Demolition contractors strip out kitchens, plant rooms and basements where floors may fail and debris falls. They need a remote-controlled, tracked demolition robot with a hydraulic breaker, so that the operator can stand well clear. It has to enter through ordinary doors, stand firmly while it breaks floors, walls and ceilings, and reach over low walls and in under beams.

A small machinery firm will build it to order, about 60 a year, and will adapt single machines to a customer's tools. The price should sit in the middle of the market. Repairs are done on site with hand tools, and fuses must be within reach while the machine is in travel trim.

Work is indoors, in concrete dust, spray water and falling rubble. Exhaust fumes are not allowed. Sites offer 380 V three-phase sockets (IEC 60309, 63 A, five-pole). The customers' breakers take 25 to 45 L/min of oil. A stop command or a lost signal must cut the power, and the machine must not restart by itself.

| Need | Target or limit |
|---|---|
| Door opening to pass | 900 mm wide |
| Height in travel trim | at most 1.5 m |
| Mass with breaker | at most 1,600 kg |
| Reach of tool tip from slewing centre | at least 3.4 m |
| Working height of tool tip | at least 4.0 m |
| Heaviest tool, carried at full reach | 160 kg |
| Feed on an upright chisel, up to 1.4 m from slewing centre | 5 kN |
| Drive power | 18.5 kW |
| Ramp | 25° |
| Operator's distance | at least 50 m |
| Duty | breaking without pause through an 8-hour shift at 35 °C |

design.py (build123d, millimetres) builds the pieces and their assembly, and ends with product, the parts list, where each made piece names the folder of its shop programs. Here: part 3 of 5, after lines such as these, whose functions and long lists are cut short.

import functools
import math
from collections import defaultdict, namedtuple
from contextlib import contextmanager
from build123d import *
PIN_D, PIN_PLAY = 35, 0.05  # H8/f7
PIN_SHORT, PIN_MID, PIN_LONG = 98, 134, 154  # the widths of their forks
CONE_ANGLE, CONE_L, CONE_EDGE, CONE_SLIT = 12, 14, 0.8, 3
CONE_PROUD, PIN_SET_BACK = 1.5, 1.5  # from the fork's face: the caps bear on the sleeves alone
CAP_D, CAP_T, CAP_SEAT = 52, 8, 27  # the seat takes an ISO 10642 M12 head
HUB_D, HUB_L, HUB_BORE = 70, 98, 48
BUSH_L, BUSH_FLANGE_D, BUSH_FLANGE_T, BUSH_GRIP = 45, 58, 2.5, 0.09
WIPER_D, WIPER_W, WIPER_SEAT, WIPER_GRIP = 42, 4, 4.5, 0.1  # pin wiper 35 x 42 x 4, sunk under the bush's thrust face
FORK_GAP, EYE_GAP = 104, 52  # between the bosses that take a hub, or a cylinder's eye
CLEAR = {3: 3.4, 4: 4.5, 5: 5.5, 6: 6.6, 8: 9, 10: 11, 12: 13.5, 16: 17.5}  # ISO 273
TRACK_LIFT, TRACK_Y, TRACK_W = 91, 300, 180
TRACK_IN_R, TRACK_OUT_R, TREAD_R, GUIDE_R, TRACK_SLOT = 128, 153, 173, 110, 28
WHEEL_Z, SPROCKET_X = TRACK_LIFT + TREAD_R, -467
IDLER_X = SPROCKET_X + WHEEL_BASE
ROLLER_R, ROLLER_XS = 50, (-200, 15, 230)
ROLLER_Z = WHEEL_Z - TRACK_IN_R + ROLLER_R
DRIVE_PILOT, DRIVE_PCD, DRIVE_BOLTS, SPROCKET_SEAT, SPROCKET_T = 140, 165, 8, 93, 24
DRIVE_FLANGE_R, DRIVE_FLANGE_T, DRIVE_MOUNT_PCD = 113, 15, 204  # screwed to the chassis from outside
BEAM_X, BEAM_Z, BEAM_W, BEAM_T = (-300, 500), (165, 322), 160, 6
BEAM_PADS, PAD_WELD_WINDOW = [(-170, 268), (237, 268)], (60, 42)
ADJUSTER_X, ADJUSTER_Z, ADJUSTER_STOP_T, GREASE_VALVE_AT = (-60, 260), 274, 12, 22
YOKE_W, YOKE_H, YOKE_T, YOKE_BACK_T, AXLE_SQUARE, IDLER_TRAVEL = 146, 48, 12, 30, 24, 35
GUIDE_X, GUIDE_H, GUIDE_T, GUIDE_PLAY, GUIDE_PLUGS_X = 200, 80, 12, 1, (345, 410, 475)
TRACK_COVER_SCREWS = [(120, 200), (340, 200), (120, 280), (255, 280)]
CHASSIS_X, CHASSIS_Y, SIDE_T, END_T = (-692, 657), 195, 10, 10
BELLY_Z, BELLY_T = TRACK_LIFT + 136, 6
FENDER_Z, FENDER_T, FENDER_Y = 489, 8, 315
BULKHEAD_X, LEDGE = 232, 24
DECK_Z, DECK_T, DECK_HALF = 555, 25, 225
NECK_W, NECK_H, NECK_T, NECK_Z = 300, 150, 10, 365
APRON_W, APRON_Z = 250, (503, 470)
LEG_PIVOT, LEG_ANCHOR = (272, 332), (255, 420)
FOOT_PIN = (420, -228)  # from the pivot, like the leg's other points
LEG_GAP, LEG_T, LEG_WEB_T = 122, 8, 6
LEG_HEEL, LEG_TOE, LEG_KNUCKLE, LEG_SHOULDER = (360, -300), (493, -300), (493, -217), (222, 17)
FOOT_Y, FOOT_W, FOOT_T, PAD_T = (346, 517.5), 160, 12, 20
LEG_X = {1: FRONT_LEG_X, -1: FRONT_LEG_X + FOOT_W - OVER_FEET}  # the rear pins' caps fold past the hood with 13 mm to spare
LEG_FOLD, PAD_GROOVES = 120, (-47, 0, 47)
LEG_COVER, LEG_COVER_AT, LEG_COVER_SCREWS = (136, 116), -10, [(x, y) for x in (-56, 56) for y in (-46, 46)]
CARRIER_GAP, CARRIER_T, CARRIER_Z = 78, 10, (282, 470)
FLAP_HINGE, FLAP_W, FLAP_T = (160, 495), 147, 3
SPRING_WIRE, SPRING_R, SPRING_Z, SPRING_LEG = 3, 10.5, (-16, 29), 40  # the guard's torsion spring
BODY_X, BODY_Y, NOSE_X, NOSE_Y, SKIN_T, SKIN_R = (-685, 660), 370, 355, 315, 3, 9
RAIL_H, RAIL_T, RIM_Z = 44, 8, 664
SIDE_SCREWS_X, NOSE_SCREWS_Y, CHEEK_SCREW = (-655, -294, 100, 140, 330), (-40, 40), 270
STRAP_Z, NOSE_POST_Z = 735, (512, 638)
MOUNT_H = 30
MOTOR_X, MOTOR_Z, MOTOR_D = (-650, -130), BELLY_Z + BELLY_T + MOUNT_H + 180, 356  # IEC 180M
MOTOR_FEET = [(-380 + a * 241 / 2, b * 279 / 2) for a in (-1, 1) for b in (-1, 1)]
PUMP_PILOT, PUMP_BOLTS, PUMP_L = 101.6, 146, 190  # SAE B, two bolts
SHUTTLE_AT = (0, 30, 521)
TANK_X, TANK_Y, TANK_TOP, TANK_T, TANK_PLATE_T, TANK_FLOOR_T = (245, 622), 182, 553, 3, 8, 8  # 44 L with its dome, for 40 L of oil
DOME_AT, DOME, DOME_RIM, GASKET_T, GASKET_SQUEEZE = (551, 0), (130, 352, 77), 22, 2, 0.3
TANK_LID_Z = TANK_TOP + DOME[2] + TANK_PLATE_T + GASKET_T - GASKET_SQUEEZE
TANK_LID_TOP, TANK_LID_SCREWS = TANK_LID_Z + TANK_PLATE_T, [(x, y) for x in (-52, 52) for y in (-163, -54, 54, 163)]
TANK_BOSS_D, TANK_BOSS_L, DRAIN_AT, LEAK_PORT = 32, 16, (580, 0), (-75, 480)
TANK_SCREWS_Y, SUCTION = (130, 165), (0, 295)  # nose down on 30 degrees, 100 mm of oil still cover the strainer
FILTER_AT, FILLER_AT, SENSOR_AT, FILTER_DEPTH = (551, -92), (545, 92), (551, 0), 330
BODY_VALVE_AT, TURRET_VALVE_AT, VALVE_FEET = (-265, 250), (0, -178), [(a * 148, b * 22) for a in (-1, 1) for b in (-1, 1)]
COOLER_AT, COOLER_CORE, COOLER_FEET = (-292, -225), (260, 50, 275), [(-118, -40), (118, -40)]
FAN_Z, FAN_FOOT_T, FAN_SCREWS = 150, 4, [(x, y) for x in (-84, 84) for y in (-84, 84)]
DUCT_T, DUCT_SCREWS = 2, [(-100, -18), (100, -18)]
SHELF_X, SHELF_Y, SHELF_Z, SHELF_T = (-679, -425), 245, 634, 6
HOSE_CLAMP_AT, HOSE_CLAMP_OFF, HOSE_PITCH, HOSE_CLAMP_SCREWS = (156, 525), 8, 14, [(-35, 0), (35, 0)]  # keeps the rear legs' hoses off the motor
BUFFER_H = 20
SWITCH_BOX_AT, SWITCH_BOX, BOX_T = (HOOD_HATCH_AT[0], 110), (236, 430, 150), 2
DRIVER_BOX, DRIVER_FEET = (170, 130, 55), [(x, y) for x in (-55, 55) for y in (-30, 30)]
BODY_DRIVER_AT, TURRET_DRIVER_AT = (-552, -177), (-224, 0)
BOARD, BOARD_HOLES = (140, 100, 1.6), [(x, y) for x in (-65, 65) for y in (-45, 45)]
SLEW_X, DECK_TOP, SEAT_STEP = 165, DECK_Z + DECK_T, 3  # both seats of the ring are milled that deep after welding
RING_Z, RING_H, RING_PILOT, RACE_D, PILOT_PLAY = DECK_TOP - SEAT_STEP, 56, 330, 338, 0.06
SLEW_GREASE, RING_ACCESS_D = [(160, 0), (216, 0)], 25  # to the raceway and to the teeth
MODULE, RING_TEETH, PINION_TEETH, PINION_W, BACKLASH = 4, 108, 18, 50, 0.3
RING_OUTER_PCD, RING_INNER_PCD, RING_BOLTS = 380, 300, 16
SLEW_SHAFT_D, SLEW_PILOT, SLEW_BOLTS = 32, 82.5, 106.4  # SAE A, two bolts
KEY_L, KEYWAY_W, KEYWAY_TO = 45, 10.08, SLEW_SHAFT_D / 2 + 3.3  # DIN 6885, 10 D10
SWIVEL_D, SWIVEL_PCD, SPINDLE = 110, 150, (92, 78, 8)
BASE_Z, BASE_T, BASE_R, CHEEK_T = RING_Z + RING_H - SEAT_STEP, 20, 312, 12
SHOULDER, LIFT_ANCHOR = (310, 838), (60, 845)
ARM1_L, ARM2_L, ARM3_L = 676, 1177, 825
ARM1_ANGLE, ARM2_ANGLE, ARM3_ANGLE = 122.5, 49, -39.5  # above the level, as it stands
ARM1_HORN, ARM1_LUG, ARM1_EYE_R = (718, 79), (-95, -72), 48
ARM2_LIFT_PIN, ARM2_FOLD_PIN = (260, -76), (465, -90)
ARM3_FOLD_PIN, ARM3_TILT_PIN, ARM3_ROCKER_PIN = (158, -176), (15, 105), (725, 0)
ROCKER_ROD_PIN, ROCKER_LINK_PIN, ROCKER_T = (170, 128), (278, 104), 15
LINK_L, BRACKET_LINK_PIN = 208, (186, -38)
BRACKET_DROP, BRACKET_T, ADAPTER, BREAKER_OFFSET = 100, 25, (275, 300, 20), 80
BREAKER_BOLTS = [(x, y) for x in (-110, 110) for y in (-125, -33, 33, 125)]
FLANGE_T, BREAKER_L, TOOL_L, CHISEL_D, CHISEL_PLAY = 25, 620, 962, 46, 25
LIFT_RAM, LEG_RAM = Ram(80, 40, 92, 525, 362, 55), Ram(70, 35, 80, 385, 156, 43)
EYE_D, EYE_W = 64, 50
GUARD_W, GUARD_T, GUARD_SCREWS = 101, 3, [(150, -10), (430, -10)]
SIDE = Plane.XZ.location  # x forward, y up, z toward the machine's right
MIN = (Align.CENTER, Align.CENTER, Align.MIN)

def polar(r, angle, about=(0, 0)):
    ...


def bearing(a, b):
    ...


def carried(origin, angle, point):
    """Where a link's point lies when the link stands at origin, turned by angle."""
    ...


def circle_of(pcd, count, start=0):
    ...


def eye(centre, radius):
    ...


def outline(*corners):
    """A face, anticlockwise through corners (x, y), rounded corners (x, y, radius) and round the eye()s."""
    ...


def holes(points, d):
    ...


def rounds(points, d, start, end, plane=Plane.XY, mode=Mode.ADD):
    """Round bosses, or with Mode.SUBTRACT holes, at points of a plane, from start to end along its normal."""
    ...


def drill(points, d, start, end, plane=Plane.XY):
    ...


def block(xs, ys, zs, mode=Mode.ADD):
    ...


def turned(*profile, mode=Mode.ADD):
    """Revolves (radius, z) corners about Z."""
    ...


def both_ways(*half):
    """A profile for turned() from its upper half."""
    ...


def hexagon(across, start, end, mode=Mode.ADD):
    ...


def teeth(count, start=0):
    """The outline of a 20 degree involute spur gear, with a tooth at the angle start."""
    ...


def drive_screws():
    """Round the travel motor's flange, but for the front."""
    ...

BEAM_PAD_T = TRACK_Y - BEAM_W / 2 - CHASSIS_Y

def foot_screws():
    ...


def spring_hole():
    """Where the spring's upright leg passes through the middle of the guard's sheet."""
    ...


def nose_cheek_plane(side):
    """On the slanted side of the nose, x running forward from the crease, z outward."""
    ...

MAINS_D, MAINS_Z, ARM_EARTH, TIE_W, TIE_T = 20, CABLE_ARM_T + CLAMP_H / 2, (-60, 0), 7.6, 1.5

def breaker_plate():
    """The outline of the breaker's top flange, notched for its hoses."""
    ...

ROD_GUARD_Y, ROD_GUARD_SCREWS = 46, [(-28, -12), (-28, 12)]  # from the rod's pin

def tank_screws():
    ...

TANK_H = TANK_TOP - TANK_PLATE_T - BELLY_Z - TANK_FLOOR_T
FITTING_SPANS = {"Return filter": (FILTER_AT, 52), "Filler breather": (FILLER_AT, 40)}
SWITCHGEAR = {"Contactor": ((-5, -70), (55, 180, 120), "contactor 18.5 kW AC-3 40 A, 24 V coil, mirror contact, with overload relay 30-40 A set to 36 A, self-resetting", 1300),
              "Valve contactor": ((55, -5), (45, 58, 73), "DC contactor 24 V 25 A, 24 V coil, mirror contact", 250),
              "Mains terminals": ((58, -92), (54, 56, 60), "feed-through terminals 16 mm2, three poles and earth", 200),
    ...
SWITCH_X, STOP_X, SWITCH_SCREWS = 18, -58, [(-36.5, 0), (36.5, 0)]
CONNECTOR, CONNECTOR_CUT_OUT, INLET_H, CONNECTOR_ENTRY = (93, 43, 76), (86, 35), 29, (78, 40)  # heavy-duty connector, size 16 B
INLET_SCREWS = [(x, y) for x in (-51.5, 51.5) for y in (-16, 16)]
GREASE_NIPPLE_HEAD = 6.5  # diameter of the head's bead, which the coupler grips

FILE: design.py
def make_idler():
    with BuildPart() as part:
        turned(*both_ways((20.05, 50), (38, 50), (42, 14), (60, 7), (100, 7), (106, 12), (TRACK_IN_R, 12)))
    return part.part


def make_idler_axle():
    collar = YOKE_W / 2 - YOKE_T - 0.5
    with BuildPart() as part:
        turned(*both_ways((0, collar), (28, collar), (28, 50.3), (20, 50.3)))
        Box(AXLE_SQUARE, AXLE_SQUARE, YOKE_W)
    return part.part


def make_roller():
    with BuildPart() as part:
        turned(*both_ways((12.55, 58), (ROLLER_R - 2, 58), (ROLLER_R, 56), (ROLLER_R, 36), (30, 34), (30, 12), (ROLLER_R, 11)))
    return part.part


def make_roller_axle():
    half = BEAM_W / 2 - BEAM_T
    with BuildPart() as part:
        turned(*both_ways((0, half), (18, half), (18, 58.3), (12.5, 58.3)))
        for side in (-1, 1):
            drill([(0, 0)], 12, side * half, side * (half - 24))
    return part.part


ADJUSTER_L, ADJUSTER_CASE_L = ADJUSTER_X[1] - ADJUSTER_X[0], 270

def make_track_adjuster():
    """The case holds the grease cylinder and the recoil spring."""
    gland = ADJUSTER_CASE_L - 30
    with BuildPart() as part:
        turned((0, 0), (31, 0), (33, 2), (33, ADJUSTER_CASE_L - 2), (31, ADJUSTER_CASE_L), (18.05, ADJUSTER_CASE_L), (18.05, gland), (24.05, gland), (24.05, 150), (0, 150))
        with Locations(Plane.ZX.location * Pos(GREASE_VALVE_AT, 0)):
            Cylinder(9, 48, align=MIN)  # the valve that lets grease out again
            Cylinder(3.25, 58, align=MIN)  # its nipple
        drill([(0, 0)], 12, 0, 22)
    return part.part


def make_adjuster_rod():
    gland = ADJUSTER_CASE_L - 30
    with BuildPart() as part:
        turned((0, gland - 40), (24, gland - 40), (24, gland), (18, gland), (18, ADJUSTER_L), (0, ADJUSTER_L))
        drill([(0, 0)], 12, ADJUSTER_L - 26, ADJUSTER_L)
    return part.part


BORE_START, GLAND_L, VALVE_L, VALVE_H = 44, 36, 50, 25.5


def cylinder_eye(way, grease):
    """grease: the angle at which its nipple stands, where a gun reaches it."""
    rounds([(0, 0)], EYE_D, -EYE_W / 2, EYE_W / 2)
    block((0, way * 38), (-21, 21), (-21, 21))
    nipple = Plane((0, 0, 0), z_dir=(*polar(1, grease), 0))
    rounds([(0, 0)], 8, 0, EYE_D / 2 + 3, nipple)
    rounds([(0, 0)], GREASE_NIPPLE_HEAD, 0, EYE_D / 2 + 10, nipple)
    drill([(0, 0)], PIN_D + 0.1, -EYE_W, EYE_W)


def barrel(ram, valve_x, turn, grease, guard=False):
    """Along x from its pin; turn is the side on which the load-holding valve and its pipe stand."""
    end, bore, gland, outer = ram.closed - ram.neck, ram.bore / 2, ram.rod / 2 + 0.05, ram.tube / 2
    port = end - 55 if valve_x < end / 2 else 62
    top = Plane(Rot(X=turn) * Plane.ZX.location)
    with BuildPart() as part:
        revolve(outline((36, 0), (BORE_START, 0), (BORE_START, bore), (end - GLAND_L, bore), (end - GLAND_L, gland), (end, gland),
                        (end, outer - 2), (end - 2, outer), (41, outer), (36, outer - 5)), Axis.X)
        cylinder_eye(1, grease)
        with Locations(top.location * Pos(0, valve_x + VALVE_L / 2, bore + 1)):
            Box(44, VALVE_L, outer + VALVE_H - bore - 1, align=MIN)
        rounds([(0, port)], 18, bore + 1, outer + 13.5, top)
        rounds([polar(outer + 7.5, turn)], 8, port, valve_x + VALVE_L / 2, Plane.YZ)
        for side in (-1, 1) if guard else ():
            rounds(GUARD_SCREWS, 18, side * 32, side * (GUARD_W / 2 - GUARD_T))
            drill(GUARD_SCREWS, 8, side * 36, side * GUARD_W)
    return part.part


def rod(ram, grease, guard=False):
    """Along -x from its pin."""
    tail, crown, piston = BORE_START - ram.closed, -ram.neck - GLAND_L - ram.stroke, ram.bore / 2 - 0.05
    with BuildPart() as part:
        revolve(outline((tail, 0), (-30, 0), (-30, ram.rod / 2), (crown, ram.rod / 2), (crown, piston), (tail, piston)), Axis.X)
        cylinder_eye(-1, grease)
        if guard:
            block((-38, -18), (20, ROD_GUARD_Y - GUARD_T), (-20, 20))
            drill([(z, x) for x, z in ROD_GUARD_SCREWS], 6, 30, ROD_GUARD_Y, Plane.ZX)
    return part.part


def make_electric_motor():
    """About its shaft's line; x and y are the machine's."""
    (rear, front), r = MOTOR_X, MOTOR_D / 2
    with BuildPart() as part:
        with BuildSketch(Plane.YZ.offset(rear + 110)):
            Circle(r - 22)
            with PolarLocations(r - 14, 28):
                Rectangle(27, 7)
        extrude(amount=front - rear - 160)
        revolve(outline((rear, 0), (front, 0), (front, 105), (front - 22, 112), (front - 40, r - 22), (rear + 110, r - 22), (rear + 110, r - 2), (rear, r - 2, 35)), Axis.X)
        block((-310, -185), (-85, 85), (r - 30, 268))  # terminal box
        for x, y in MOTOR_FEET:
            block((x - 32, x + 32), (math.copysign(85, y), math.copysign(172, y)), (-180, -162))
            block((x - 32, x + 32), (math.copysign(85, y), math.copysign(112, y)), (-162, -100))
        drill(MOTOR_FEET, 15, -180, -160)
        drill([(0, 0)], PUMP_PILOT + 0.05, front - 11, front, Plane.YZ)
        drill([(0, 0)], 22.3, front - 50, front, Plane.YZ)  # the hollow shaft takes the pump's spline
        drill([(side * PUMP_BOLTS / 2, 0) for side in (-1, 1)], 12, front - 25, front, Plane.YZ)
    return part.part


def make_pump():
    with BuildPart() as part:
        with BuildSketch():
            add(outline(eye((-PUMP_BOLTS / 2, 0), 15), eye((0, 0), 62), eye((PUMP_BOLTS / 2, 0), 15), eye((0, 0), 62)))
            holes([(side * PUMP_BOLTS / 2, 0) for side in (-1, 1)], 14)
        extrude(amount=14)
        rounds([(0, 0)], PUMP_PILOT, -9, 0)
        rounds([(0, 0)], 22.2, -41, 0)
        rounds([(0, 0)], 104, 14, 45)
        with BuildSketch(Plane.XY.offset(45)):
            RectangleRounded(120, 130, 28)
        extrude(amount=PUMP_L - 45)
        block((-30, 30), (60, 92), (90, 185))  # load-sensing regulator with power limit
        drill([(SHUTTLE_AT[2] - MOTOR_Z, SHUTTLE_AT[0] - MOTOR_X[1])], 12, SHUTTLE_AT[1] - 14, SHUTTLE_AT[1], Plane.YZ)
        rounds([(SUCTION[0], PUMP_L - 45)], 52, 60, MOTOR_Z - SUCTION[1] + 26, Plane.XZ)  # suction elbow
        rounds([(SUCTION[0], SUCTION[1] - MOTOR_Z)], 44, PUMP_L - 45, PUMP_L)
    return part.part


def make_shuttle_valve():
    with BuildPart() as part:
        hexagon(22, 0, 36)
        rounds([(0, 0)], 12, -12, 0)
    return part.part


def make_strainer():
    with BuildPart() as part:
        turned((0, -140), (30, -140), (30, 0), (55, 0), (55, 8), (22, 8), (22, 20), (0, 20))
        drill(circle_of(88, 4, 45), CLEAR[8], 0, 8)
    return part.part


def tank_fitting(below, depth, head, height, span):
    with BuildPart() as part:
        with BuildSketch():
            add(outline(eye((0, -span), 11), eye((0, 0), head / 2 + 2), eye((0, span), 11), eye((0, 0), head / 2 + 2)))
            holes([(0, -span), (0, span)], CLEAR[8])
        extrude(amount=8)
        turned((0, -depth), (below / 2, -depth), (below / 2, 1), (head / 2, 1), (head / 2, height, 8), (0, height))
    return part.part


SENSOR_L = 250


def make_level_sensor():
    with BuildPart() as part:
        turned((0, -SENSOR_L), (6, -SENSOR_L), (6, -12), (8, -12), (8, 0), (9, 0), (9, 36), (0, 36))
        hexagon(22, 0, 10)
    return part.part


VALVE_SECTIONS, VALVE_PORT_Z, COIL_Z = [40 * k - 100 for k in range(6)], 113, 70


def make_valve_bank():
    with BuildPart() as part:
        block((-120, 120), (-35, 35), (18, 105))
        for side in (-1, 1):
            block((side * 120, side * 140), (-35, 35), (0, 105))
            block((side * 140, side * 158), (-35, 35), (0, 10))
            rounds([(x, COIL_Z) for x in VALVE_SECTIONS], 34, side * 35, side * 80, Plane.XZ)  # proportional coils
            rounds([(x, side * 18) for x in VALVE_SECTIONS], 22, 105, VALVE_PORT_Z)
            rounds([(x, side * 60) for x in VALVE_SECTIONS], 18, COIL_Z + 10, COIL_Z + 33)  # their plugs
        drill(VALVE_FEET, CLEAR[8], 0, 10)
    return part.part


def make_cooler():
    half, face, top = COOLER_CORE[0] / 2, COOLER_CORE[1] / 2, COOLER_CORE[2]
    with BuildPart() as part:
        extrude(Plane.XZ * outline((-half, 0), (half, 0), (half, top, 4), (-half, top, 4)), face, both=True)
        with Locations(*[(0, face, 40 + 15 * k) for k in range(15)]):
            Box(200, 8, 6, mode=Mode.SUBTRACT)
        for x, y in COOLER_FEET:
            block((x - 12, x + 12), (-face, y - 12), (0, 5))
        drill(COOLER_FEET, CLEAR[8], 0, 5)
        drill(DUCT_SCREWS, 6, top - 12, top)
        drill([(x, FAN_Z + z) for x, z in FAN_SCREWS], 6, face - 12, face, Plane.XZ)
    return part.part


def make_cooler_fan():
    with BuildPart() as part:
        with BuildSketch():
            Circle(108)
            Circle(102, mode=Mode.SUBTRACT)
            with PolarLocations(68, 7):
                Rectangle(72, 14)
            Circle(40)
        extrude(amount=45)
        rounds(FAN_SCREWS, 28, 0, FAN_FOOT_T)
        drill(FAN_SCREWS, CLEAR[6], 0, FAN_FOOT_T)
    return part.part


def make_ring_outer():
    with BuildPart() as part:
        extrude(Pos(Z=5) * teeth(RING_TEETH, 90), 40)
        rounds([(0, 0)], 412, 0, 5)
        drill([(0, 0)], RING_PILOT, 0, 45)
        drill([(0, 0)], RACE_D + 0.2, 8, 45)
        turned((RACE_D / 2, 18), (176, 27), (RACE_D / 2, 36), mode=Mode.SUBTRACT)  # four-point raceway
        drill(circle_of(RING_OUTER_PCD, RING_BOLTS, 180 / RING_BOLTS), CLEAR[12], 0, 45)
        drill(circle_of(RING_OUTER_PCD, RING_BOLTS, 180 / RING_BOLTS), 20, 32, 45)
    return part.part


def make_ring_inner():
    with BuildPart() as part:
        turned((132, 10), (RACE_D / 2, 10), (RACE_D / 2, 18.2), (175.85, 27), (RACE_D / 2, 35.8), (RACE_D / 2, RING_H - 0.5), (RACE_D / 2 - 0.5, RING_H), (132, RING_H))
        drill(SLEW_GREASE[:1], 4, 27, RING_H)  # grease way to the balls
        drill(circle_of(RING_INNER_PCD, RING_BOLTS, 180 / RING_BOLTS), 12, RING_H - 30, RING_H)
    return part.part


def make_swivel_body():
    with BuildPart() as part:
        turned((0, -105), (SWIVEL_D / 2, -105), (SWIVEL_D / 2, 0), (87, 0), (87, 12), (SWIVEL_D / 2, 12), (SWIVEL_D / 2, 47), (30.05, 47), (30.05, -79.9), (35.1, -79.9), (35.1, -89.6), (0, -89.6))
        drill(circle_of(SWIVEL_PCD, 4, 45), CLEAR[10], 0, 12)
    return part.part


def make_swivel_spindle():
    with BuildPart() as part:
        with BuildSketch(Plane.XY.offset(47.5)):
            RectangleRounded(*SPINDLE)
        extrude(amount=112.5)
        rounds([(0, 0)], 60, -80, 47.5)
        rounds([(0, 0)], 70, -89.5, -80)
        rounds([(0, 0)], 54, 160, 185)  # slip ring
    return part.part


SLEW_MOTOR_H, PINION_DROP = 215, 62


def make_slew_motor():
    with BuildPart() as part:
        with BuildSketch():
            add(outline(eye((-SLEW_BOLTS / 2, 0), 13), eye((0, 0), 48), eye((SLEW_BOLTS / 2, 0), 13), eye((0, 0), 48)))
            holes([(side * SLEW_BOLTS / 2, 0) for side in (-1, 1)], CLEAR[12])
        extrude(amount=14)
        turned((0, -10), (SLEW_PILOT / 2, -10), (SLEW_PILOT / 2, 40), (43.5, 44), (43.5, 110), (42, 110), (42, SLEW_MOTOR_H, 8), (0, SLEW_MOTOR_H))
        block((-30, 30), (25, 64), (150, 200))  # cross-port relief valves
        drill([(0, 0)], 40.1, -10, 60)
    return part.part


def make_slew_shaft():
    seat = PINION_W - PINION_DROP
    with BuildPart() as part:
        turned((0, 0.4 - PINION_DROP), (SLEW_SHAFT_D / 2 - 0.01, 0.4 - PINION_DROP), (SLEW_SHAFT_D / 2 - 0.01, seat), (20, seat), (20, 59.5), (0, 59.5))
        drill([(0, 0)], 12, -PINION_DROP, 26 - PINION_DROP)
        with BuildSketch(Plane.YZ.offset(SLEW_SHAFT_D / 2 - 5)):
            with Locations((0, PINION_W / 2 - PINION_DROP)):
                SlotOverall(KEY_L, 9.98, rotation=90)  # P9
        extrude(amount=8, mode=Mode.SUBTRACT)
    return part.part


def make_work_lamp():
    with BuildPart() as part:
        turned((0, -18), (4, -18), (4, 0), (24, 0), (42, 30), (42, 54), (36, 54), (36, 51), (0, 51))
        with Locations(*[(*p, 51) for p in circle_of(44, 6) + [(0, 0)]]):
            Cone(10, 5, 3, align=MIN)
    return part.part


DRIVER_LID_SCREWS, DRIVER_WAYS, BOARD_Z = [(x, y) for x in (-78, 78) for y in (-58, 58)], (-30, 0, 30), 13


def make_driver_box():
    length, width, height = DRIVER_BOX
    with BuildPart() as part:
        with BuildSketch():
            RectangleRounded(length, width, 7)
        extrude(amount=height)
        with BuildSketch(Plane.XY.offset(3)):
            RectangleRounded(length - 6, width - 6, 4)
            holes(DRIVER_LID_SCREWS, 13)
        extrude(amount=height, mode=Mode.SUBTRACT)
        rounds(BOARD_HOLES, 7, 3, BOARD_Z)
        drill(BOARD_HOLES, 3, 5, BOARD_Z)
        drill(DRIVER_LID_SCREWS, 4, height - 12, height)
        drill(DRIVER_FEET, CLEAR[6], 0, 3)
        for side in (-1, 1):  # cable glands
            rounds([(y, 36) for y in DRIVER_WAYS], 19, side * length / 2, side * (length / 2 + 14), Plane.YZ)
        drill([(y, 36) for y in DRIVER_WAYS], 8, -length, length, Plane.YZ)
    return part.part


def make_driver_lid():
    with BuildPart() as part:
        with BuildSketch():
            RectangleRounded(*DRIVER_BOX[:2], 7)
            holes(DRIVER_LID_SCREWS, CLEAR[4])
        extrude(amount=3)
    return part.part


def switchgear(name):
    w, length, h = SWITCHGEAR[name][1]
    with BuildPart() as part:
        Box(w, length, h, align=MIN)
        Box(16, length + 26, 4, align=MIN)
        drill([(0, side * (length / 2 + 7)) for side in (-1, 1)], CLEAR[4], 0, 4)
    return part.part


def make_stop_button():
    with BuildPart() as part:
        turned((0, -55), (10, -55), (10, -14), (11, -14), (11, 0), (15, 0), (15, 11), (11, 11), (11, 20), (20, 22), (20, 36, 8), (0, 39))
    return part.part


def make_main_switch():
    with BuildPart() as part:
        with BuildSketch():
            RectangleRounded(86, 76, 6)
            holes(SWITCH_SCREWS, CLEAR[4])
        extrude(amount=4)
        turned((0, 4), (26, 4), (26, 10), (22, 12), (22, 18), (0, 18))
        block((-6, 6), (-26, 26), (18, 34))
        block((-29, 29), (-29, 29), (-62, 0))
    return part.part


PLUG_ENTRY = 70  # the cord grip


def make_mains_plug():
    with BuildPart() as part:
        turned((0, 0), (20, 0), (24, 30), (40, 70), (40, 160), (50, 160), (50, 185), (35, 185), (35, 250), (31, 250), (31, 190), (0, 190))
        rounds(circle_of(36.5, 5), 8, 190, 245)
        drill([(0, 0)], 20.4, 0, PLUG_ENTRY)
    return part.part


def make_mains_inlet():
    """Its pins are dead once the connector is pulled; a lever on each flank locks the two together."""
    length, width, _ = CONNECTOR
    with BuildPart() as part:
        with BuildSketch():
            RectangleRounded(length + 20, width, 4)
            holes(INLET_SCREWS, CLEAR[4])
        extrude(amount=4)
        with BuildSketch():
            RectangleRounded(length, width, 4)
        extrude(amount=INLET_H)
        block((-38, 38), (-16, 16), (-14, 0))  # the insert's terminals
        block((-39.2, 39.2), (-17.2, 17.2), (INLET_H - 19, INLET_H), Mode.SUBTRACT)
        for side in (-1, 1):
            block((-28, 28), (side * (width / 2 - 1), side * (width / 2 + 3)), (12, INLET_H))
            block((-28, 28), (side * width / 2, side * (width / 2 + 3)), (INLET_H, INLET_H + 8))
    return part.part


def make_mains_connector():
    """From its rim; the cable comes in at the side, through its gland."""
    (length, width, height), (reach, level) = CONNECTOR, CONNECTOR_ENTRY
    with BuildPart() as part:
        with BuildSketch():
            RectangleRounded(length, width, 4)
        extrude(amount=height)
        block((-39, 39), (-17, 17), (-18, 0))  # the insert with its sockets
        rounds([(0, level)], 36, length / 2, reach, Plane.YZ)
        drill([(0, level)], MAINS_D, length / 2, reach, Plane.YZ)
    return part.part


def make_aerial_socket():
    with BuildPart() as part:
        turned((0, -12), (6, -12), (6, 0), (5.5, 0), (5.5, 10), (7.5, 10), (7.5, 24), (4.5, 24), (4.5, 36), (0, 36))
        hexagon(17, 0, 4)
    return part.part


def make_bulkhead_union():
    with BuildPart() as part:
        turned((0, -40), (9, -40), (9, 30), (11, 30), (11, 60), (0, 60))
        hexagon(24, 0, 9)
        hexagon(24, 16, 30)
    return part.part


def make_tool_coupling():
    with BuildPart() as part:
        turned((0, 0), (13, 0), (13, 20), (16, 22), (16, 62), (13, 64), (13, 110), (0, 110))
        hexagon(27, 0, 16)
        hexagon(27, 84, 100)
        drill([(0, 0)], 18, 0, 36)
    return part.part


# below the flange: depth, rear and front of the body, half its width, radii at the front and the rear
BREAKER_ROWS = [(FLANGE_T, -80, 92, 72, 62, 25), (200, -78, 88, 69, 60, 22), (330, -72, 76, 63, 46, 18), (470, -66, 66, 58, 16, 12)]
BREAKER_PORT, BREAKER_NIPPLE, BREAKER_SEAT, CHISEL_TOP = (-20, 100, -85), (38, 88, -78), -122, -500


def make_breaker():
    with BuildPart() as part:
        loft([Pos(Z=-z) * outline((x0, -y, rear), (x1, -y, front), (x1, y, front), (x0, y, rear)) for z, x0, x1, y, front, rear in BREAKER_ROWS])
        with BuildSketch():
            add(breaker_plate())
            holes(BREAKER_BOLTS, CLEAR[16])
        extrude(amount=-FLANGE_T)
        with BuildSketch(Plane.XY.offset(-BREAKER_L)):
            RectangleRounded(142, 126, 8)
        extrude(amount=BREAKER_L - BREAKER_ROWS[-1][0])
        revolve(Pos(Z=-165) * outline((-132, 0), (-40, 0), (-40, 70), (-120, 70, 10), (-132, 40)), Axis((0, 0, -165), (1, 0, 0)))  # accumulator
        extrude(Plane.XZ * outline((-60, -225), (-60, -320), (-112, -275, 12), (-112, -225)), 42, both=True)
        extrude(Plane.XZ * outline((-60, -478), (-60, -575), (-100, -552, 10), (-100, -492, 10)), 48, both=True)  # retainer lugs
        for side in (-1, 1):
            extrude(Plane.XZ.offset(side * 50) * outline(eye((-52, -150), 26), eye((-30, -195), 24), eye((48, -148), 22)), side * 50)  # oil inlet and outlet
            rounds([(side * 100, -148)], 44, -62, 62, Plane.YZ)
            rounds([(BREAKER_PORT[0], side * BREAKER_PORT[1])], 34, BREAKER_SEAT - 22, BREAKER_SEAT)
            rounds([(BREAKER_NIPPLE[0], side * BREAKER_NIPPLE[1])], 24, BREAKER_SEAT - 22, BREAKER_SEAT)
            drill([(-30, -195), (-82, -515)], 18, side * 94, side * 110, Plane.XZ)
            with BuildSketch(Plane.YZ.offset(71)):
                with Locations((side * 28, -530)):
                    SlotOverall(46, 20, rotation=90)
            extrude(amount=-4, mode=Mode.SUBTRACT)
        for (x, y, _), d in ((BREAKER_PORT, 22), (BREAKER_NIPPLE, 14)):
            drill([(x, -y), (x, y)], d, BREAKER_SEAT - 16, BREAKER_SEAT)
        drill([(0, 0)], 64, -BREAKER_L, CHISEL_TOP + CHISEL_PLAY)
        block((-34, -26.1), (-20, 20), (CHISEL_TOP - 30, CHISEL_TOP + CHISEL_PLAY))  # retainer, on the chisel's flat
    return part.part


def breaker_fitting(thread_d, across, top):
    """A bright stud fitting on the breaker's port block, with its nut."""
    length = top - BREAKER_SEAT
    with BuildPart() as part:
        rounds([(0, 0)], thread_d, -14, 0)
        rounds([(0, 0)], across - 3, 0, length)
        hexagon(across, 0, 9)
        hexagon(across, 14, 30)
    return part.part


def make_chisel_bush():
    r = CHISEL_D / 2 + 0.1
    with BuildPart() as part:
        turned((r, -BREAKER_L - 55), (35, -BREAKER_L - 55), (39, -BREAKER_L - 50), (39, -BREAKER_L), (32, -BREAKER_L), (32, CHISEL_TOP - 30), (r, CHISEL_TOP - 30))
    return part.part


def make_chisel():
    r = CHISEL_D / 2
    with BuildPart() as part:
        turned((0, -TOOL_L), (5, -TOOL_L), (r, 65 - TOOL_L), (r, CHISEL_TOP - 30), (30, CHISEL_TOP - 30), (30, CHISEL_TOP), (0, CHISEL_TOP))
        block((-34, -26), (-20, 20), (CHISEL_TOP - 30, CHISEL_TOP), Mode.SUBTRACT)
    return part.part


# ================================================================ where the arm's pins stand, as (x, z)
def meeting(a, from_a, b, from_b):
    """The point from_a away from a and from_b away from b, to the right of the way from a to b."""
    d = math.dist(a, b)
    return polar(from_a, bearing(a, b) - math.degrees(math.acos((from_a ** 2 + d ** 2 - from_b ** 2) / (2 * from_a * d))), a)


ELBOW = polar(ARM1_L, ARM1_ANGLE, SHOULDER)
KNUCKLE = polar(ARM2_L, ARM2_ANGLE, ELBOW)
WRIST = polar(ARM3_L, ARM3_ANGLE, KNUCKLE)
ROCKER_PIVOT = carried(KNUCKLE, ARM3_ANGLE, ARM3_ROCKER_PIN)
LINK_FOOT = carried(WRIST, 0, BRACKET_LINK_PIN)
LINK_HEAD = meeting(LINK_FOOT, LINK_L, ROCKER_PIVOT, math.hypot(*ROCKER_LINK_PIN))
ROCKER_ANGLE = bearing(ROCKER_PIVOT, LINK_HEAD) - bearing((0, 0), ROCKER_LINK_PIN)
BREAKER_TOP = (WRIST[0] + BREAKER_OFFSET, 0, WRIST[1] - BRACKET_DROP - ADAPTER[2])
# each cylinder's base pin and rod pin
LIFT_PINS = (LIFT_ANCHOR, carried(SHOULDER, ARM1_ANGLE, ARM1_HORN))
RAISE_PINS = (carried(SHOULDER, ARM1_ANGLE, ARM1_LUG), carried(ELBOW, ARM2_ANGLE, ARM2_LIFT_PIN))
FOLD_PINS = (carried(ELBOW, ARM2_ANGLE, ARM2_FOLD_PIN), carried(KNUCKLE, ARM3_ANGLE, ARM3_FOLD_PIN))
TILT_PINS = (carried(KNUCKLE, ARM3_ANGLE, ARM3_TILT_PIN), carried(ROCKER_PIVOT, ROCKER_ANGLE, ROCKER_ROD_PIN))
LEG_PINS = (carried(LEG_PIVOT, 0, FOOT_PIN), LEG_ANCHOR)


def swing(pivot, fixed, moving, length, side=None):
    """How far a pin turns about its pivot until it is length away from a fixed pin."""
    a, b = math.dist(pivot, fixed), math.dist(pivot, moving)
    now = (bearing(pivot, moving) - bearing(pivot, fixed) + 180) % 360 - 180
    return math.copysign(math.degrees(math.acos((a * a + b * b - length ** 2) / (2 * a * b))), side or now) - now


def tool_swing(length):
    head = polar(math.dist(ROCKER_PIVOT, LINK_HEAD), bearing(ROCKER_PIVOT, LINK_HEAD) + swing(ROCKER_PIVOT, *TILT_PINS, length), ROCKER_PIVOT)
    return swing(WRIST, head, LINK_FOOT, LINK_L, -1)


def stroke_span(ram, turn):
    """A joint's range: the ends of its cylinder's stroke are its stops."""
    low, high = sorted(turn(length) for length in (ram.closed, ram.closed + ram.stroke))
    return [math.ceil(10 * low) / 10, math.floor(10 * high) / 10]


def link_frame(origin, angle, plane=SIDE):
    return plane * Pos(*origin) * Rot(Z=angle)


ARM1, ARM2, ARM3 = link_frame(SHOULDER, ARM1_ANGLE), link_frame(ELBOW, ARM2_ANGLE), link_frame(KNUCKLE, ARM3_ANGLE)
TURRET = Pos(SLEW_X, 0, 0)
SIDES, ENDS = {1: "left", -1: "right"}, {1: "front", -1: "rear"}

# ================================================================ assembly: each fit() is a step, in the order of the shop floor
# Screws in tapped holes are set with thread lock, those on the cowls have a nylon patch; the slew ring's are class 10.9. Cut edges are deburred.
places, bodies = defaultdict(list), defaultdict(list)
joins, joints, stops, loops, couples, followers, springs, drives, pin_seats = ([] for _ in range(9))
bench = {"body": "chassis", "frame": Location(), "steps": []}
UP, DOWN, FLIP = (0, 0, 1), (0, 0, -1), Rot(X=180)


@contextmanager
def on(body=None, frame=None):
    """What is fitted inside belongs to that body, and is placed in that frame."""
    before = {key: bench[key] for key in ("body", "frame")}
    bench.update(body=body or bench["body"], frame=frame or bench["frame"])
    yield
    bench.update(before)


def spot(point):
    return [round(v, 4) for v in (bench["frame"] * Pos(*point)).position]


def heading(way, frame=None):
    frame = frame or bench["frame"]
    return [round(v, 6) for v in ((frame * Pos(*way)).position - frame.position).normalized()]


def step(copies, way, travel, then=None):
    """then: the moves that bring it the rest of the way out, in the machine's directions."""
    way_in = {"path": [[travel * v for v in heading(way)], *then]} if then else {"from": heading(way), "travel": travel}
    bench["steps"].append({"put": copies, **way_in})


@contextmanager
def aside(name, way=UP, travel=600, **more):
    """What is fitted inside is built up on the bench, and then goes on as one."""
    outer, bench["steps"] = bench["steps"], []
    yield
    outer.append({"group": name, "steps": bench["steps"]})
    bench["steps"] = outer
    step(["@" + name], way, travel, **more)


def copy_of(name, at=Location(), body=None):
    places[name].append(bench["frame"] * at)
    bodies[body or bench["body"]].append(f"{name}-{len(places[name])}")
    return f"{name}-{len(places[name])}"


def fit(name, at=Location(), way=UP, travel=150, weld=(), press=(), glue=(), body=None, **more):
    copy = copy_of(name, at, body)
    step([copy], way, travel, **more)
    joins.extend([copy, other, how] for how, others in (("weld", weld), ("press", press), ("glue", glue)) for other in others)  # all welds are MAG fillets or seams
    return copy


def screw(name, points, z, plane=Location(), travel=None, body=None, then=None):
    """Screws, nuts and studs whose bearing faces lie at z over the plane, and which come down its normal."""
    with on(body, bench["frame"] * plane):
        copies = [copy_of(name, Pos(*p, z)) for p in points]
        step(copies, UP, travel or int(name.rpartition("x")[2]) + 2, then)
    return copies


def face(origin, x_dir, z_dir):
    return Plane(origin, x_dir, z_dir).location


def seats_pins(copy, points, z):
    """Notes the bores in which pins' sleeves will grip."""
    pin_seats.extend((spot((*p, z)), copy) for p in points)
    return copy


def bosses(name, points, plates, inner):
    """A boss through each of the two plates at each point, from inner outward."""
    return [seats_pins(fit(name, Pos(*p, side * inner) * Rot(X=90 - 90 * side), (0, 0, side), 60, weld=[plate]), [p], side * inner) for p in points for side, plate in zip((-1, 1), plates)]


def hub(at, nipple, plates, name="Hub"):
    """A hub with its grease hole toward the angle nipple."""
    where = Pos(*at) * Rot(Z=nipple)
    return fit(name, where, UP, 120, weld=plates), where


def bushes(*hubs):
    for copy, where in hubs:
        for side in (-1, 1):
            end = where * Pos(Z=side * HUB_L / 2) * Rot(X=90 - 90 * side)
            bush = fit("Bush", end, (0, 0, side), BUSH_L + 5, press=[copy])
            fit("Pin wiper", end * Pos(Z=BUSH_FLANGE_T - WIPER_SEAT), (0, 0, side), 10, press=[bush])
        screw("Grease nipple", [(0, 0)], HUB_D / 2, where * Plane.YZ.location, 8)


def pinned(name, at, body, side=1, then=None):
    """A pin pushed in from one side, and locked at each end by a cone sleeve, a cap and a screw."""
    width = {"Short pin": PIN_SHORT, "Middle pin": PIN_MID, "Long pin": PIN_LONG}[name]
    copy = fit(name, Pos(*at), (0, 0, side), width + 2, body=body, then=then)
    for end in (Pos(*at), Pos(*at) * FLIP):
        [cone] = screw("Cone sleeve", [(0, 0)], width / 2 + CONE_PROUD, end, CONE_L + 2, body, then)
        _, fork = min(pin_seats, key=lambda seat: math.dist(seat[0], places["Cone sleeve"][-1].position))
        joins.append([cone, fork, "press"])
        screw("Pin cap", [(0, 0)], width / 2 + CONE_PROUD, end, 10, body, then)
        screw("Screw ISO10642 M12x30", [(0, 0)], width / 2 + CONE_PROUD + CAP_T, end, body=body, then=then)
    return copy


def hinge(name, carrier, body, at, axis=UP, span=None, **more):
    joints.append({"name": name, "type": "hinge", "on": carrier, "moves": body, "at": spot(at), "axis": heading(axis), **({"range": span} if span else {}), **more})


def cylinder(name, ram, kind, rod_kind, pins, base_body, rod_body, way, travel):
    """Lays a cylinder between its two pins; it swings on the first, and its rod closes the loop at the second."""
    base, end = pins
    angle, length = bearing(base, end), math.dist(base, end)
    pair = [copy_of(kind, Pos(*base) * Rot(Z=angle), name + " barrel"), copy_of(rod_kind, Pos(*end) * Rot(Z=angle), name + " rod")]
    step(pair, way, travel)
    return pair, lambda: (
        hinge(name + " barrel", base_body, name + " barrel", base),
        joints.append({"name": name + " rod", "type": "slide", "on": name + " barrel", "moves": name + " rod", "at": spot(end), "axis": heading(polar(1, angle)),
                       "range": [round(ram.closed - length, 2), round(ram.closed + ram.stroke - length, 2)]}),
        loops.append({"between": [name + " rod", rod_body], "at": spot(end), "axis": heading(UP)}))


def drive(joint, by, rated, peak, speed, brake=True):  # a cylinder's "brake" is its load-holding valve
    drives.append({"joint": joint, "by": by, "rated": rated, "peak": peak, "speed": speed, "brake": brake})


def leg_frame(end, side):
    return face((LEG_X[end], 0, 0), (0, side, 0), (side, 0, 0))


def drive_frame(side):
    return face((SPROCKET_X, side * CHASSIS_Y, WHEEL_Z), (1, 0, 0), (0, side, 0))


def weld_chassis():
    """Gives the spacers on which the legs stop, and the guides on which the idlers' yokes do."""
    belly = fit("Belly plate", Pos(Z=BELLY_Z))
    walls = {s: fit("Chassis side", SIDE * Pos(Z=-s * (CHASSIS_Y - SIDE_T / 2)), (0, s, 0), weld=[belly]) for s in SIDES}
    bulkhead = fit("Bulkhead", Plane.YZ.offset(BULKHEAD_X).location, UP, 350, weld=list(walls.values()))
    ends = {e: fit(name, face((x - e * END_T, 0, 0), (0, e, 0), (e, 0, 0)), (e, 0, 0), weld=list(walls.values())) for e, x, name in zip((-1, 1), CHASSIS_X, ("Rear end", "Chassis end"))}
    joins.append([ends[-1], belly, "weld"])
    for (x, _), plate in ((tank_screws()[0], bulkhead), (tank_screws()[-1], ends[1])):
        for side in SIDES:
            fit("Tank ledge", Pos(x, side * sum(TANK_SCREWS_Y) / 2, BELLY_Z + TANK_FLOOR_T), DOWN, 40, weld=[plate])
    web = fit("Deck web", Plane.YZ.offset(SLEW_X - DECK_HALF).location, weld=list(walls.values()))
    fit("Slew deck", Pos(SLEW_X, 0, DECK_Z), weld=[bulkhead, web, *walls.values()])
    fenders, guides = {}, {}
    for side in SIDES:
        with aside(SIDES[side] + " track beam", (0, side, 0), 200):
            beam = fit("Track beam", SIDE * Pos(Z=-side * TRACK_Y))
            fit("Adjuster stop", face((ADJUSTER_X[0] - ADJUSTER_STOP_T, side * TRACK_Y, 0), (0, 1, 0), (1, 0, 0)), DOWN, 200, weld=[beam])
            guides[side] = [fit("Idler guide", SIDE * Pos(0, WHEEL_Z, -side * TRACK_Y + wall * (BEAM_W / 2 - BEAM_T - GUIDE_T / 2)), DOWN, 200, weld=[beam]) for wall in (-1, 1)]
            pads = [fit("Beam pad", SIDE * Pos(*at, -side * (CHASSIS_Y + BEAM_PAD_T / 2)), (0, -side, 0), weld=[beam]) for at in BEAM_PADS]
        joins.extend([pad, walls[side], "weld"] for pad in pads)
        fenders[side] = fit(SIDES[side].capitalize() + " fender", Pos(Z=FENDER_Z - FENDER_T / 2) * Rot(X=90 - 90 * side), (0, side, 0), weld=[walls[side]])
    rear = fit("Lower rear", Plane.YZ.offset(BODY_X[0]).location, UP, 200, weld=[ends[-1], *fenders.values()])
    front = fit("Lower front", way=UP, weld=[ends[1]])
    for side in SIDES:
        wall = fit(SIDES[side].capitalize() + " lower side", way=(0, side, 0), weld=[fenders[side], rear, front])
        fit("Side rail", SIDE * Pos(Z=-side * (BODY_Y - SKIN_T - RAIL_T / 2)), UP, weld=[wall])
        fit("Hood tab", nose_cheek_plane(side).location * Pos(CHEEK_SCREW, 0, -SKIN_T - RAIL_T), UP, weld=[front])
    hubs, spacers = {}, {}
    for end in ENDS:
        with on(frame=leg_frame(end, end)):
            with aside(ENDS[end] + " carrier", UP, 200):
                plates = [fit("Carrier plate", Pos(Z=-(CARRIER_GAP + CARRIER_T) / 2))]
                neck_copy = fit(ENDS[end].capitalize() + " neck", Pos(0, NECK_Z, -PIN_SHORT / 2) * FLIP, DOWN, weld=plates)
                ties = [fit("Carrier floor", Pos(0, CARRIER_Z[0] + 8), weld=plates), fit("Carrier tie", Pos(0, CARRIER_Z[1] - 8), weld=plates)]
                plates.append(fit("Carrier plate", Pos(Z=(CARRIER_GAP + CARRIER_T) / 2), weld=ties))
                hubs[end] = [hub((side * LEG_PIVOT[0], LEG_PIVOT[1]), -90, plates, "Carrier hub") for side in SIDES]
                bosses("Carrier boss", [(side * LEG_ANCHOR[0], LEG_ANCHOR[1]) for side in SIDES], plates, EYE_GAP / 2)
                for side in SIDES:
                    spacers[end, end * side] = bosses("Guard spacer", [(side * FLAP_HINGE[0], FLAP_HINGE[1])], plates, PIN_SHORT / 2)
            joins.append([neck_copy, ends[end], "weld"])
        if end > 0:
            foot, head = (LEG_X[1] - PIN_SHORT / 2, APRON_Z[1]), (BODY_X[1], APRON_Z[0])
            fit("Nose apron", Pos((head[0] + foot[0]) / 2, 0, sum(APRON_Z) / 2) * Rot(Y=-bearing(head, foot)), weld=[front, plates[0]])
    for end in ENDS:
        with on(frame=leg_frame(end, end)):
            bushes(*hubs[end])
    fit("Nose post", Plane.YZ.offset(BODY_X[1] - SKIN_T - RAIL_T).location, UP, 200)
    screw("Screw ISO7380 M8x12", [(0, z) for z in NOSE_POST_Z], BODY_X[1], Plane.YZ.location)
    return spacers, guides

def fit_running_gear(side, guides):
    name, yoke = SIDES[side], SIDES[side] + " idler yoke"
    with on(frame=SIDE * Pos(Z=-side * TRACK_Y)):
        with aside(name + " adjuster", (1, 0, 0), BEAM_X[1] - ADJUSTER_X[1] + 5, then=[[0, 0, -300]]), on(yoke):
            back = fit("Yoke back", Pos(ADJUSTER_X[1], WHEEL_Z))
            for arm in (-1, 1):
                fit("Yoke arm", Pos(ADJUSTER_X[1], WHEEL_Z, arm * (YOKE_W - YOKE_T) / 2), (1, 0, 0), weld=[back])
            line = face((ADJUSTER_X[0], ADJUSTER_Z, 0), (0, -side, 0), (1, 0, 0))  # its grease valve looks outward
            adjuster = [copy_of("Track adjuster", line, "chassis"), copy_of("Adjuster rod", line)]
            step(adjuster, (-1, 0, 0), 150)
            screw("Bolt ISO4017 M12x50", [(ADJUSTER_Z, 0)], ADJUSTER_X[1] + YOKE_BACK_T, Plane.YZ.location)
        screw("Bolt ISO4017 M12x30", [(0, 0)], ADJUSTER_STOP_T, face((ADJUSTER_X[0], ADJUSTER_Z, 0), (0, 1, 0), (-1, 0, 0)))
        wheels = {name + " idler": (copy_of("Idler", Pos(IDLER_X, WHEEL_Z), name + " idler"), (IDLER_X, WHEEL_Z))}
        step([wheels[name + " idler"][0], copy_of("Idler axle", Pos(IDLER_X, WHEEL_Z), yoke)], (1, 0, 0), 90, [[0, 0, -300]])
        # it gives way to a stone, and goes back for the track to be fitted; the adjuster is drawn at the taut track's length
        joints.append({"name": yoke, "type": "slide", "on": "chassis", "moves": yoke, "at": spot((IDLER_X, WHEEL_Z)), "axis": [1, 0, 0], "range": [-IDLER_TRAVEL, 0], "holds_by": adjuster})
        stops.extend([{"joint": yoke, "at": -IDLER_TRAVEL, "between": [back, guides[0]]}, {"joint": yoke, "at": 0, "between": adjuster[::-1]}])
        for k, x in enumerate(ROLLER_XS, 1):
            roller = f"{name} roller {k}"
            wheels[roller] = (copy_of("Roller", Pos(x, ROLLER_Z), roller), (x, ROLLER_Z))
            step([wheels[roller][0], copy_of("Roller axle", Pos(x, ROLLER_Z))], (0, -1, 0), 100)
            for wall in (Pos(x, ROLLER_Z), Pos(x, ROLLER_Z) * FLIP):
                screw("Bolt ISO4017 M12x25", [(0, 0)], BEAM_W / 2, wall)
        fit("Track cover", Pos(Z=-side * (BEAM_W + SKIN_T) / 2), (0, 0, -side), 30)
        screw("Screw ISO7380 M6x8", [(x, -side * z) for x, z in TRACK_COVER_SCREWS], BEAM_W / 2 + SKIN_T, Rot(X=90 + 90 * side))
    with on(frame=drive_frame(side)):
        unit = [copy_of("Travel motor"), copy_of("Travel hub", body=name + " track")]
        step(unit, UP, 200)
        screw("Screw ISO4762 M10x25", drive_screws(), DRIVE_FLANGE_T, travel=200)
        sprocket = fit("Sprocket", Pos(Z=SPROCKET_SEAT), body=name + " track")
        screw("Screw ISO4762 M10x40", circle_of(DRIVE_PCD, DRIVE_BOLTS), SPROCKET_SEAT + SPROCKET_T, body=name + " track")
    hinge(name + " track", "chassis", name + " track", (SPROCKET_X, side * TRACK_Y, WHEEL_Z), (0, 1, 0))
    drive(name + " track", unit, 600, 900, 290)
    for body, (copy, (x, z)) in wheels.items():
        hinge(body, yoke if x == IDLER_X else "chassis", body, (x, side * TRACK_Y, z), (0, 1, 0))
        couples.append({"follows": body, "drive": name + " track", "between": [copy, sprocket], "belt": f"Track-{1 if side > 0 else 2}"})


def fit_leg(end, side, spacers):
    name, out = f"{ENDS[end]} {SIDES[side]} leg", end * side
    slope = bearing((0, 0), LEG_HEEL) + math.degrees(math.asin(52 / math.hypot(*LEG_HEEL)))
    with on(name, leg_frame(end, side)):
        with aside(name, (1, 0, 0), 500):
            with on(frame=leg_frame(end, side) * Pos(*LEG_PIVOT)):
                plates = [fit("Leg side", Pos(Z=-(LEG_GAP + LEG_T) / 2))]
                belly = Pos(*carried(LEG_HEEL, slope, (-175, LEG_WEB_T / 2))) * Rot(Z=slope)
                webs = [fit("Leg back", weld=plates), fit("Leg belly", belly, weld=plates)]
                plates.append(fit("Leg side", Pos(Z=(LEG_GAP + LEG_T) / 2), weld=webs))
                bosses("Leg boss", [(0, 0)], plates, FORK_GAP / 2)
                bosses("Foot boss", [FOOT_PIN], plates, EYE_GAP / 2)
                sole = face((sum(FOOT_Y) / 2, LEG_TOE[1] - FOOT_T, 0), (1, 0, 0), (0, 1, 0))
                fit("Foot plate", sole, (0, -1, 0), weld=[*plates, webs[0]])
                fit("Foot pad", sole * Pos(Z=-PAD_T), (0, -1, 0))
                screw("Screw ISO4762 M10x20", foot_screws(), PAD_T - 12, sole * FLIP, 35)
                with on(frame=bench["frame"] * belly * Plane.XZ.location * Pos(LEG_COVER_AT, 0, LEG_WEB_T / 2)):
                    fit("Leg cover", travel=30)
                    screw("Screw ISO7380 M6x10", LEG_COVER_SCREWS, SKIN_T)
            pair, link_up = cylinder(name, LEG_RAM, "Leg barrel", "Leg rod", LEG_PINS, name, "chassis", (*polar(1, bearing(*LEG_PINS)), 0), 600)
            pinned("Long pin", LEG_PINS[0], name, out)
        pinned("Long pin", LEG_PIVOT, name, out)
        pinned("Short pin", LEG_ANCHOR, "chassis", out)
        spring = fit("Guard spring", Pos(*FLAP_HINGE), DOWN, 10, body="chassis", then=[[0, 0, 200]])
        fit("Guard sleeve", Pos(*FLAP_HINGE, FLAP_T - FLAP_W / 2), (0, 0, out), body=name + " guard")
        guard = fit("Leg guard", Pos(*FLAP_HINGE), (0, 1, 0), 200, body=name + " guard")
        with on(name + " guard", bench["frame"] * Pos(*FLAP_HINGE) * Rot(X=90 - 90 * out)):
            fit("Nut ISO7040 M10", FLIP * Pos(Z=FLAP_W / 2), (0, out, 0), 250)
            screw("Bolt ISO4017 M10x160", [(0, 0)], FLAP_W / 2)
        lowest = swing(LEG_PIVOT, *LEG_PINS[::-1], LEG_RAM.closed + LEG_RAM.stroke)
        hinge(name, "chassis", name, LEG_PIVOT, span=[math.ceil(10 * lowest) / 10, LEG_FOLD])
        stops.append({"joint": name, "at": LEG_FOLD, "between": [plates[0], spacers[out < 0]]})
        link_up()
        hinge(name + " guard", "chassis", name + " guard", FLAP_HINGE, span=[-2, 112])
        followers.append({"joint": name + " guard", "between": [guard, plates[0]], "toward": -1})
        springs.append({"copy": spring, "from": ["chassis", spot((FLAP_HINGE[0] - SPRING_R, FLAP_HINGE[1] - SPRING_LEG, CARRIER_GAP / 2 + 4))],
                        "to": [name + " guard", spot(Vector(FLAP_HINGE) + Vector(spring_hole()))]})
        drive(name, pair, 4200, 4400, 30)  # 73 kN on a lever of 61 mm: 10 kN at the foot


def sealed_screws(points, z, plane, then=None):
    """Screws whose holes go through into the tank."""
    screw("Bonded seal", points, z, plane, 10, then=then)
    screw("Screw ISO4762 M8x20", points, z + 1, plane, then=then)


def fit_power_unit():
    floor = BELLY_Z + BELLY_T  # the track hoses are laid on the belly first; the motor's feet stand over them
    with aside("motor", UP, 500):
        fit("Electric motor", Pos(Z=MOTOR_Z))
        step([copy_of("Motor mount", Pos(*p, floor)) for p in MOTOR_FEET], DOWN, 50)
        screw("Washer M10", MOTOR_FEET, floor + MOUNT_H + 18, travel=16)
        screw("Nut ISO7040 M10", MOTOR_FEET, floor + MOUNT_H + 20.5, travel=14)
    screw("Nut ISO7040 M10", [(x, -y) for x, y in MOTOR_FEET], -BELLY_Z, FLIP, 20)
    with on(frame=face((BODY_X[0] + SKIN_T, *HOSE_CLAMP_AT), (0, 1, 0), (1, 0, 0))):
        fit("Hose clamp", way=(0, 1, 0), travel=200)
        screw("Screw ISO7380 M6x20", HOSE_CLAMP_SCREWS, SKIN_T, FLIP)
    foot = BELLY_Z + TANK_FLOOR_T
    with aside("tank", DOWN, 450):
        bottom = fit("Tank floor", Pos(Z=BELLY_Z))
        walls = [fit("Tank wall", Pos(Z=foot + TANK_H / 2) * Rot(X=90 - 90 * side), (0, side, 0), weld=[bottom]) for side in SIDES]
        joins.append([*walls, "weld"])
        fit("Tank baffle", face((450, 0, foot), (0, 1, 0), (1, 0, 0)), UP, 350, weld=[bottom, *walls])
        back = fit("Tank back", face((TANK_X[0], 0, foot), (0, 1, 0), (1, 0, 0)), (-1, 0, 0), weld=[bottom, *walls])
        top = fit("Tank top", Pos(Z=TANK_TOP - TANK_PLATE_T), weld=[*walls, back])
        dome = [fit("Dome wall", Pos(*DOME_AT, TANK_TOP + DOME[2] / 2) * Rot(Z=turn), weld=[top]) for turn in (0, 180)]
        joins.append([*dome, "weld"])
        fit("Dome flange", Pos(*DOME_AT, TANK_TOP + DOME[2]), weld=dome)
        drain, leak = Pos(*DRAIN_AT, BELLY_Z) * FLIP, face((TANK_X[0], *LEAK_PORT), (0, -1, 0), (-1, 0, 0))
        for plate, port in ((bottom, drain), (back, leak)):
            with on(frame=port):
                fit("Tank boss", travel=30, weld=[plate])
        screw("Drain plug", [(0, 0)], 0, drain, 15)
    screw("Screw ISO4762 M10x20", tank_screws(), -BELLY_Z, FLIP)
    fit("Dome gasket", Pos(*DOME_AT, TANK_TOP + DOME[2] + TANK_PLATE_T - GASKET_SQUEEZE / 2))  # the tank is flushed through its dome first
    with aside("tank lid"):
        lid = fit("Tank lid", Pos(Z=TANK_LID_Z))
        fit("Tank boss", Pos(*SENSOR_AT, TANK_LID_TOP), travel=30, weld=[lid])
    sealed_screws(TANK_LID_SCREWS, TANK_LID_TOP, Pos(*DOME_AT))
    for name, (at, span) in FITTING_SPANS.items():
        fit(name, Pos(*at, TANK_LID_TOP), UP, FILTER_DEPTH + 10)
        sealed_screws([(0, -span), (0, span)], TANK_LID_TOP + 8, Pos(*at))
    screw("Oil sensor", [SENSOR_AT], TANK_LID_TOP, travel=SENSOR_L + 10)
    outlet, through_hatch = face((TANK_X[0], *SUCTION), (0, -1, 0), (-1, 0, 0)), [[-80, 0, 0], [0, 0, -400]]
    fit("Suction strainer", outlet, (-1, 0, 0), 145, then=through_hatch)
    sealed_screws(circle_of(88, 4, 45), 8, outlet, through_hatch)
    screw("Leak union", [(0, 0)], 0, leak, 15, then=through_hatch)
    shaft = face((MOTOR_X[1], 0, MOTOR_Z), (0, 1, 0), (1, 0, 0))
    with aside("pump", (1, 0, 0), 45, then=through_hatch[1:]):
        fit("Pump", shaft)
        screw("Shuttle valve", [(0, 0)], 0, face(SHUTTLE_AT, UP, (0, 1, 0)), 15)
    screw("Screw ISO4762 M12x35", [(side * PUMP_BOLTS / 2, 0) for side in SIDES], 14, shaft)
    fit("Valve bank", Pos(*BODY_VALVE_AT, FENDER_Z), UP, 250)
    screw("Screw ISO4762 M8x20", VALVE_FEET, FENDER_Z + 10, Pos(*BODY_VALVE_AT))
    with on(frame=Pos(*COOLER_AT, FENDER_Z)):
        with aside("cooler", UP, 300):
            back = face((0, -COOLER_CORE[1] / 2, FAN_Z), (1, 0, 0), (0, -1, 0))
            fit("Oil cooler")
            fit("Cooler fan", back, (0, -1, 0), 50)
            screw("Screw ISO7380 M6x12", FAN_SCREWS, FAN_FOOT_T, back)
        screw("Screw ISO4762 M8x16", COOLER_FEET, 5)
        fit("Cooler duct", way=(0, 1, 0), travel=12, then=[[0, 0, 300]])
        screw("Screw ISO7380 M6x10", DUCT_SCREWS, COOLER_CORE[2] + DUCT_T)


def fit_driver(frame):
    """A valve driver board in its sealed box, on four rubber mounts."""
    screw("Box mount", DRIVER_FEET, 0, frame, 15)
    with on(frame=bench["frame"] * frame * Pos(Z=BUFFER_H)):
        fit("Driver box")
        screw("Screw ISO7380 M6x10", DRIVER_FEET, 3, travel=70)
        fit("Valve board", Pos(Z=BOARD_Z))
        screw("Screw ISO7380 M3x8", BOARD_HOLES, BOARD_Z + BOARD[2], travel=60)
        fit("Driver lid", Pos(Z=DRIVER_BOX[2]))
        screw("Screw ISO7380 M4x10", DRIVER_LID_SCREWS, DRIVER_BOX[2] + 3)


SWITCH_BOX_FRAME = Pos(*SWITCH_BOX_AT, SHELF_Z + BUFFER_H)
BODY_DRIVER, TURRET_DRIVER = Pos(*BODY_DRIVER_AT, SHELF_Z) * Rot(Z=180), Pos(*TURRET_DRIVER_AT, BASE_Z + BASE_T) * Rot(Z=-90)


def earth_lug(frame, turn):
    """A cable lug on bare metal, its barrel toward the angle turn."""
    screw("Earth lug", [(0, 0)], 0, frame * Rot(Z=turn), 12)


def right_wall(at):
    """On the outside of the switch box, in the box's frame."""
    return face((at[0], -SWITCH_BOX[1] / 2, at[1]), (1, 0, 0), (0, -1, 0))
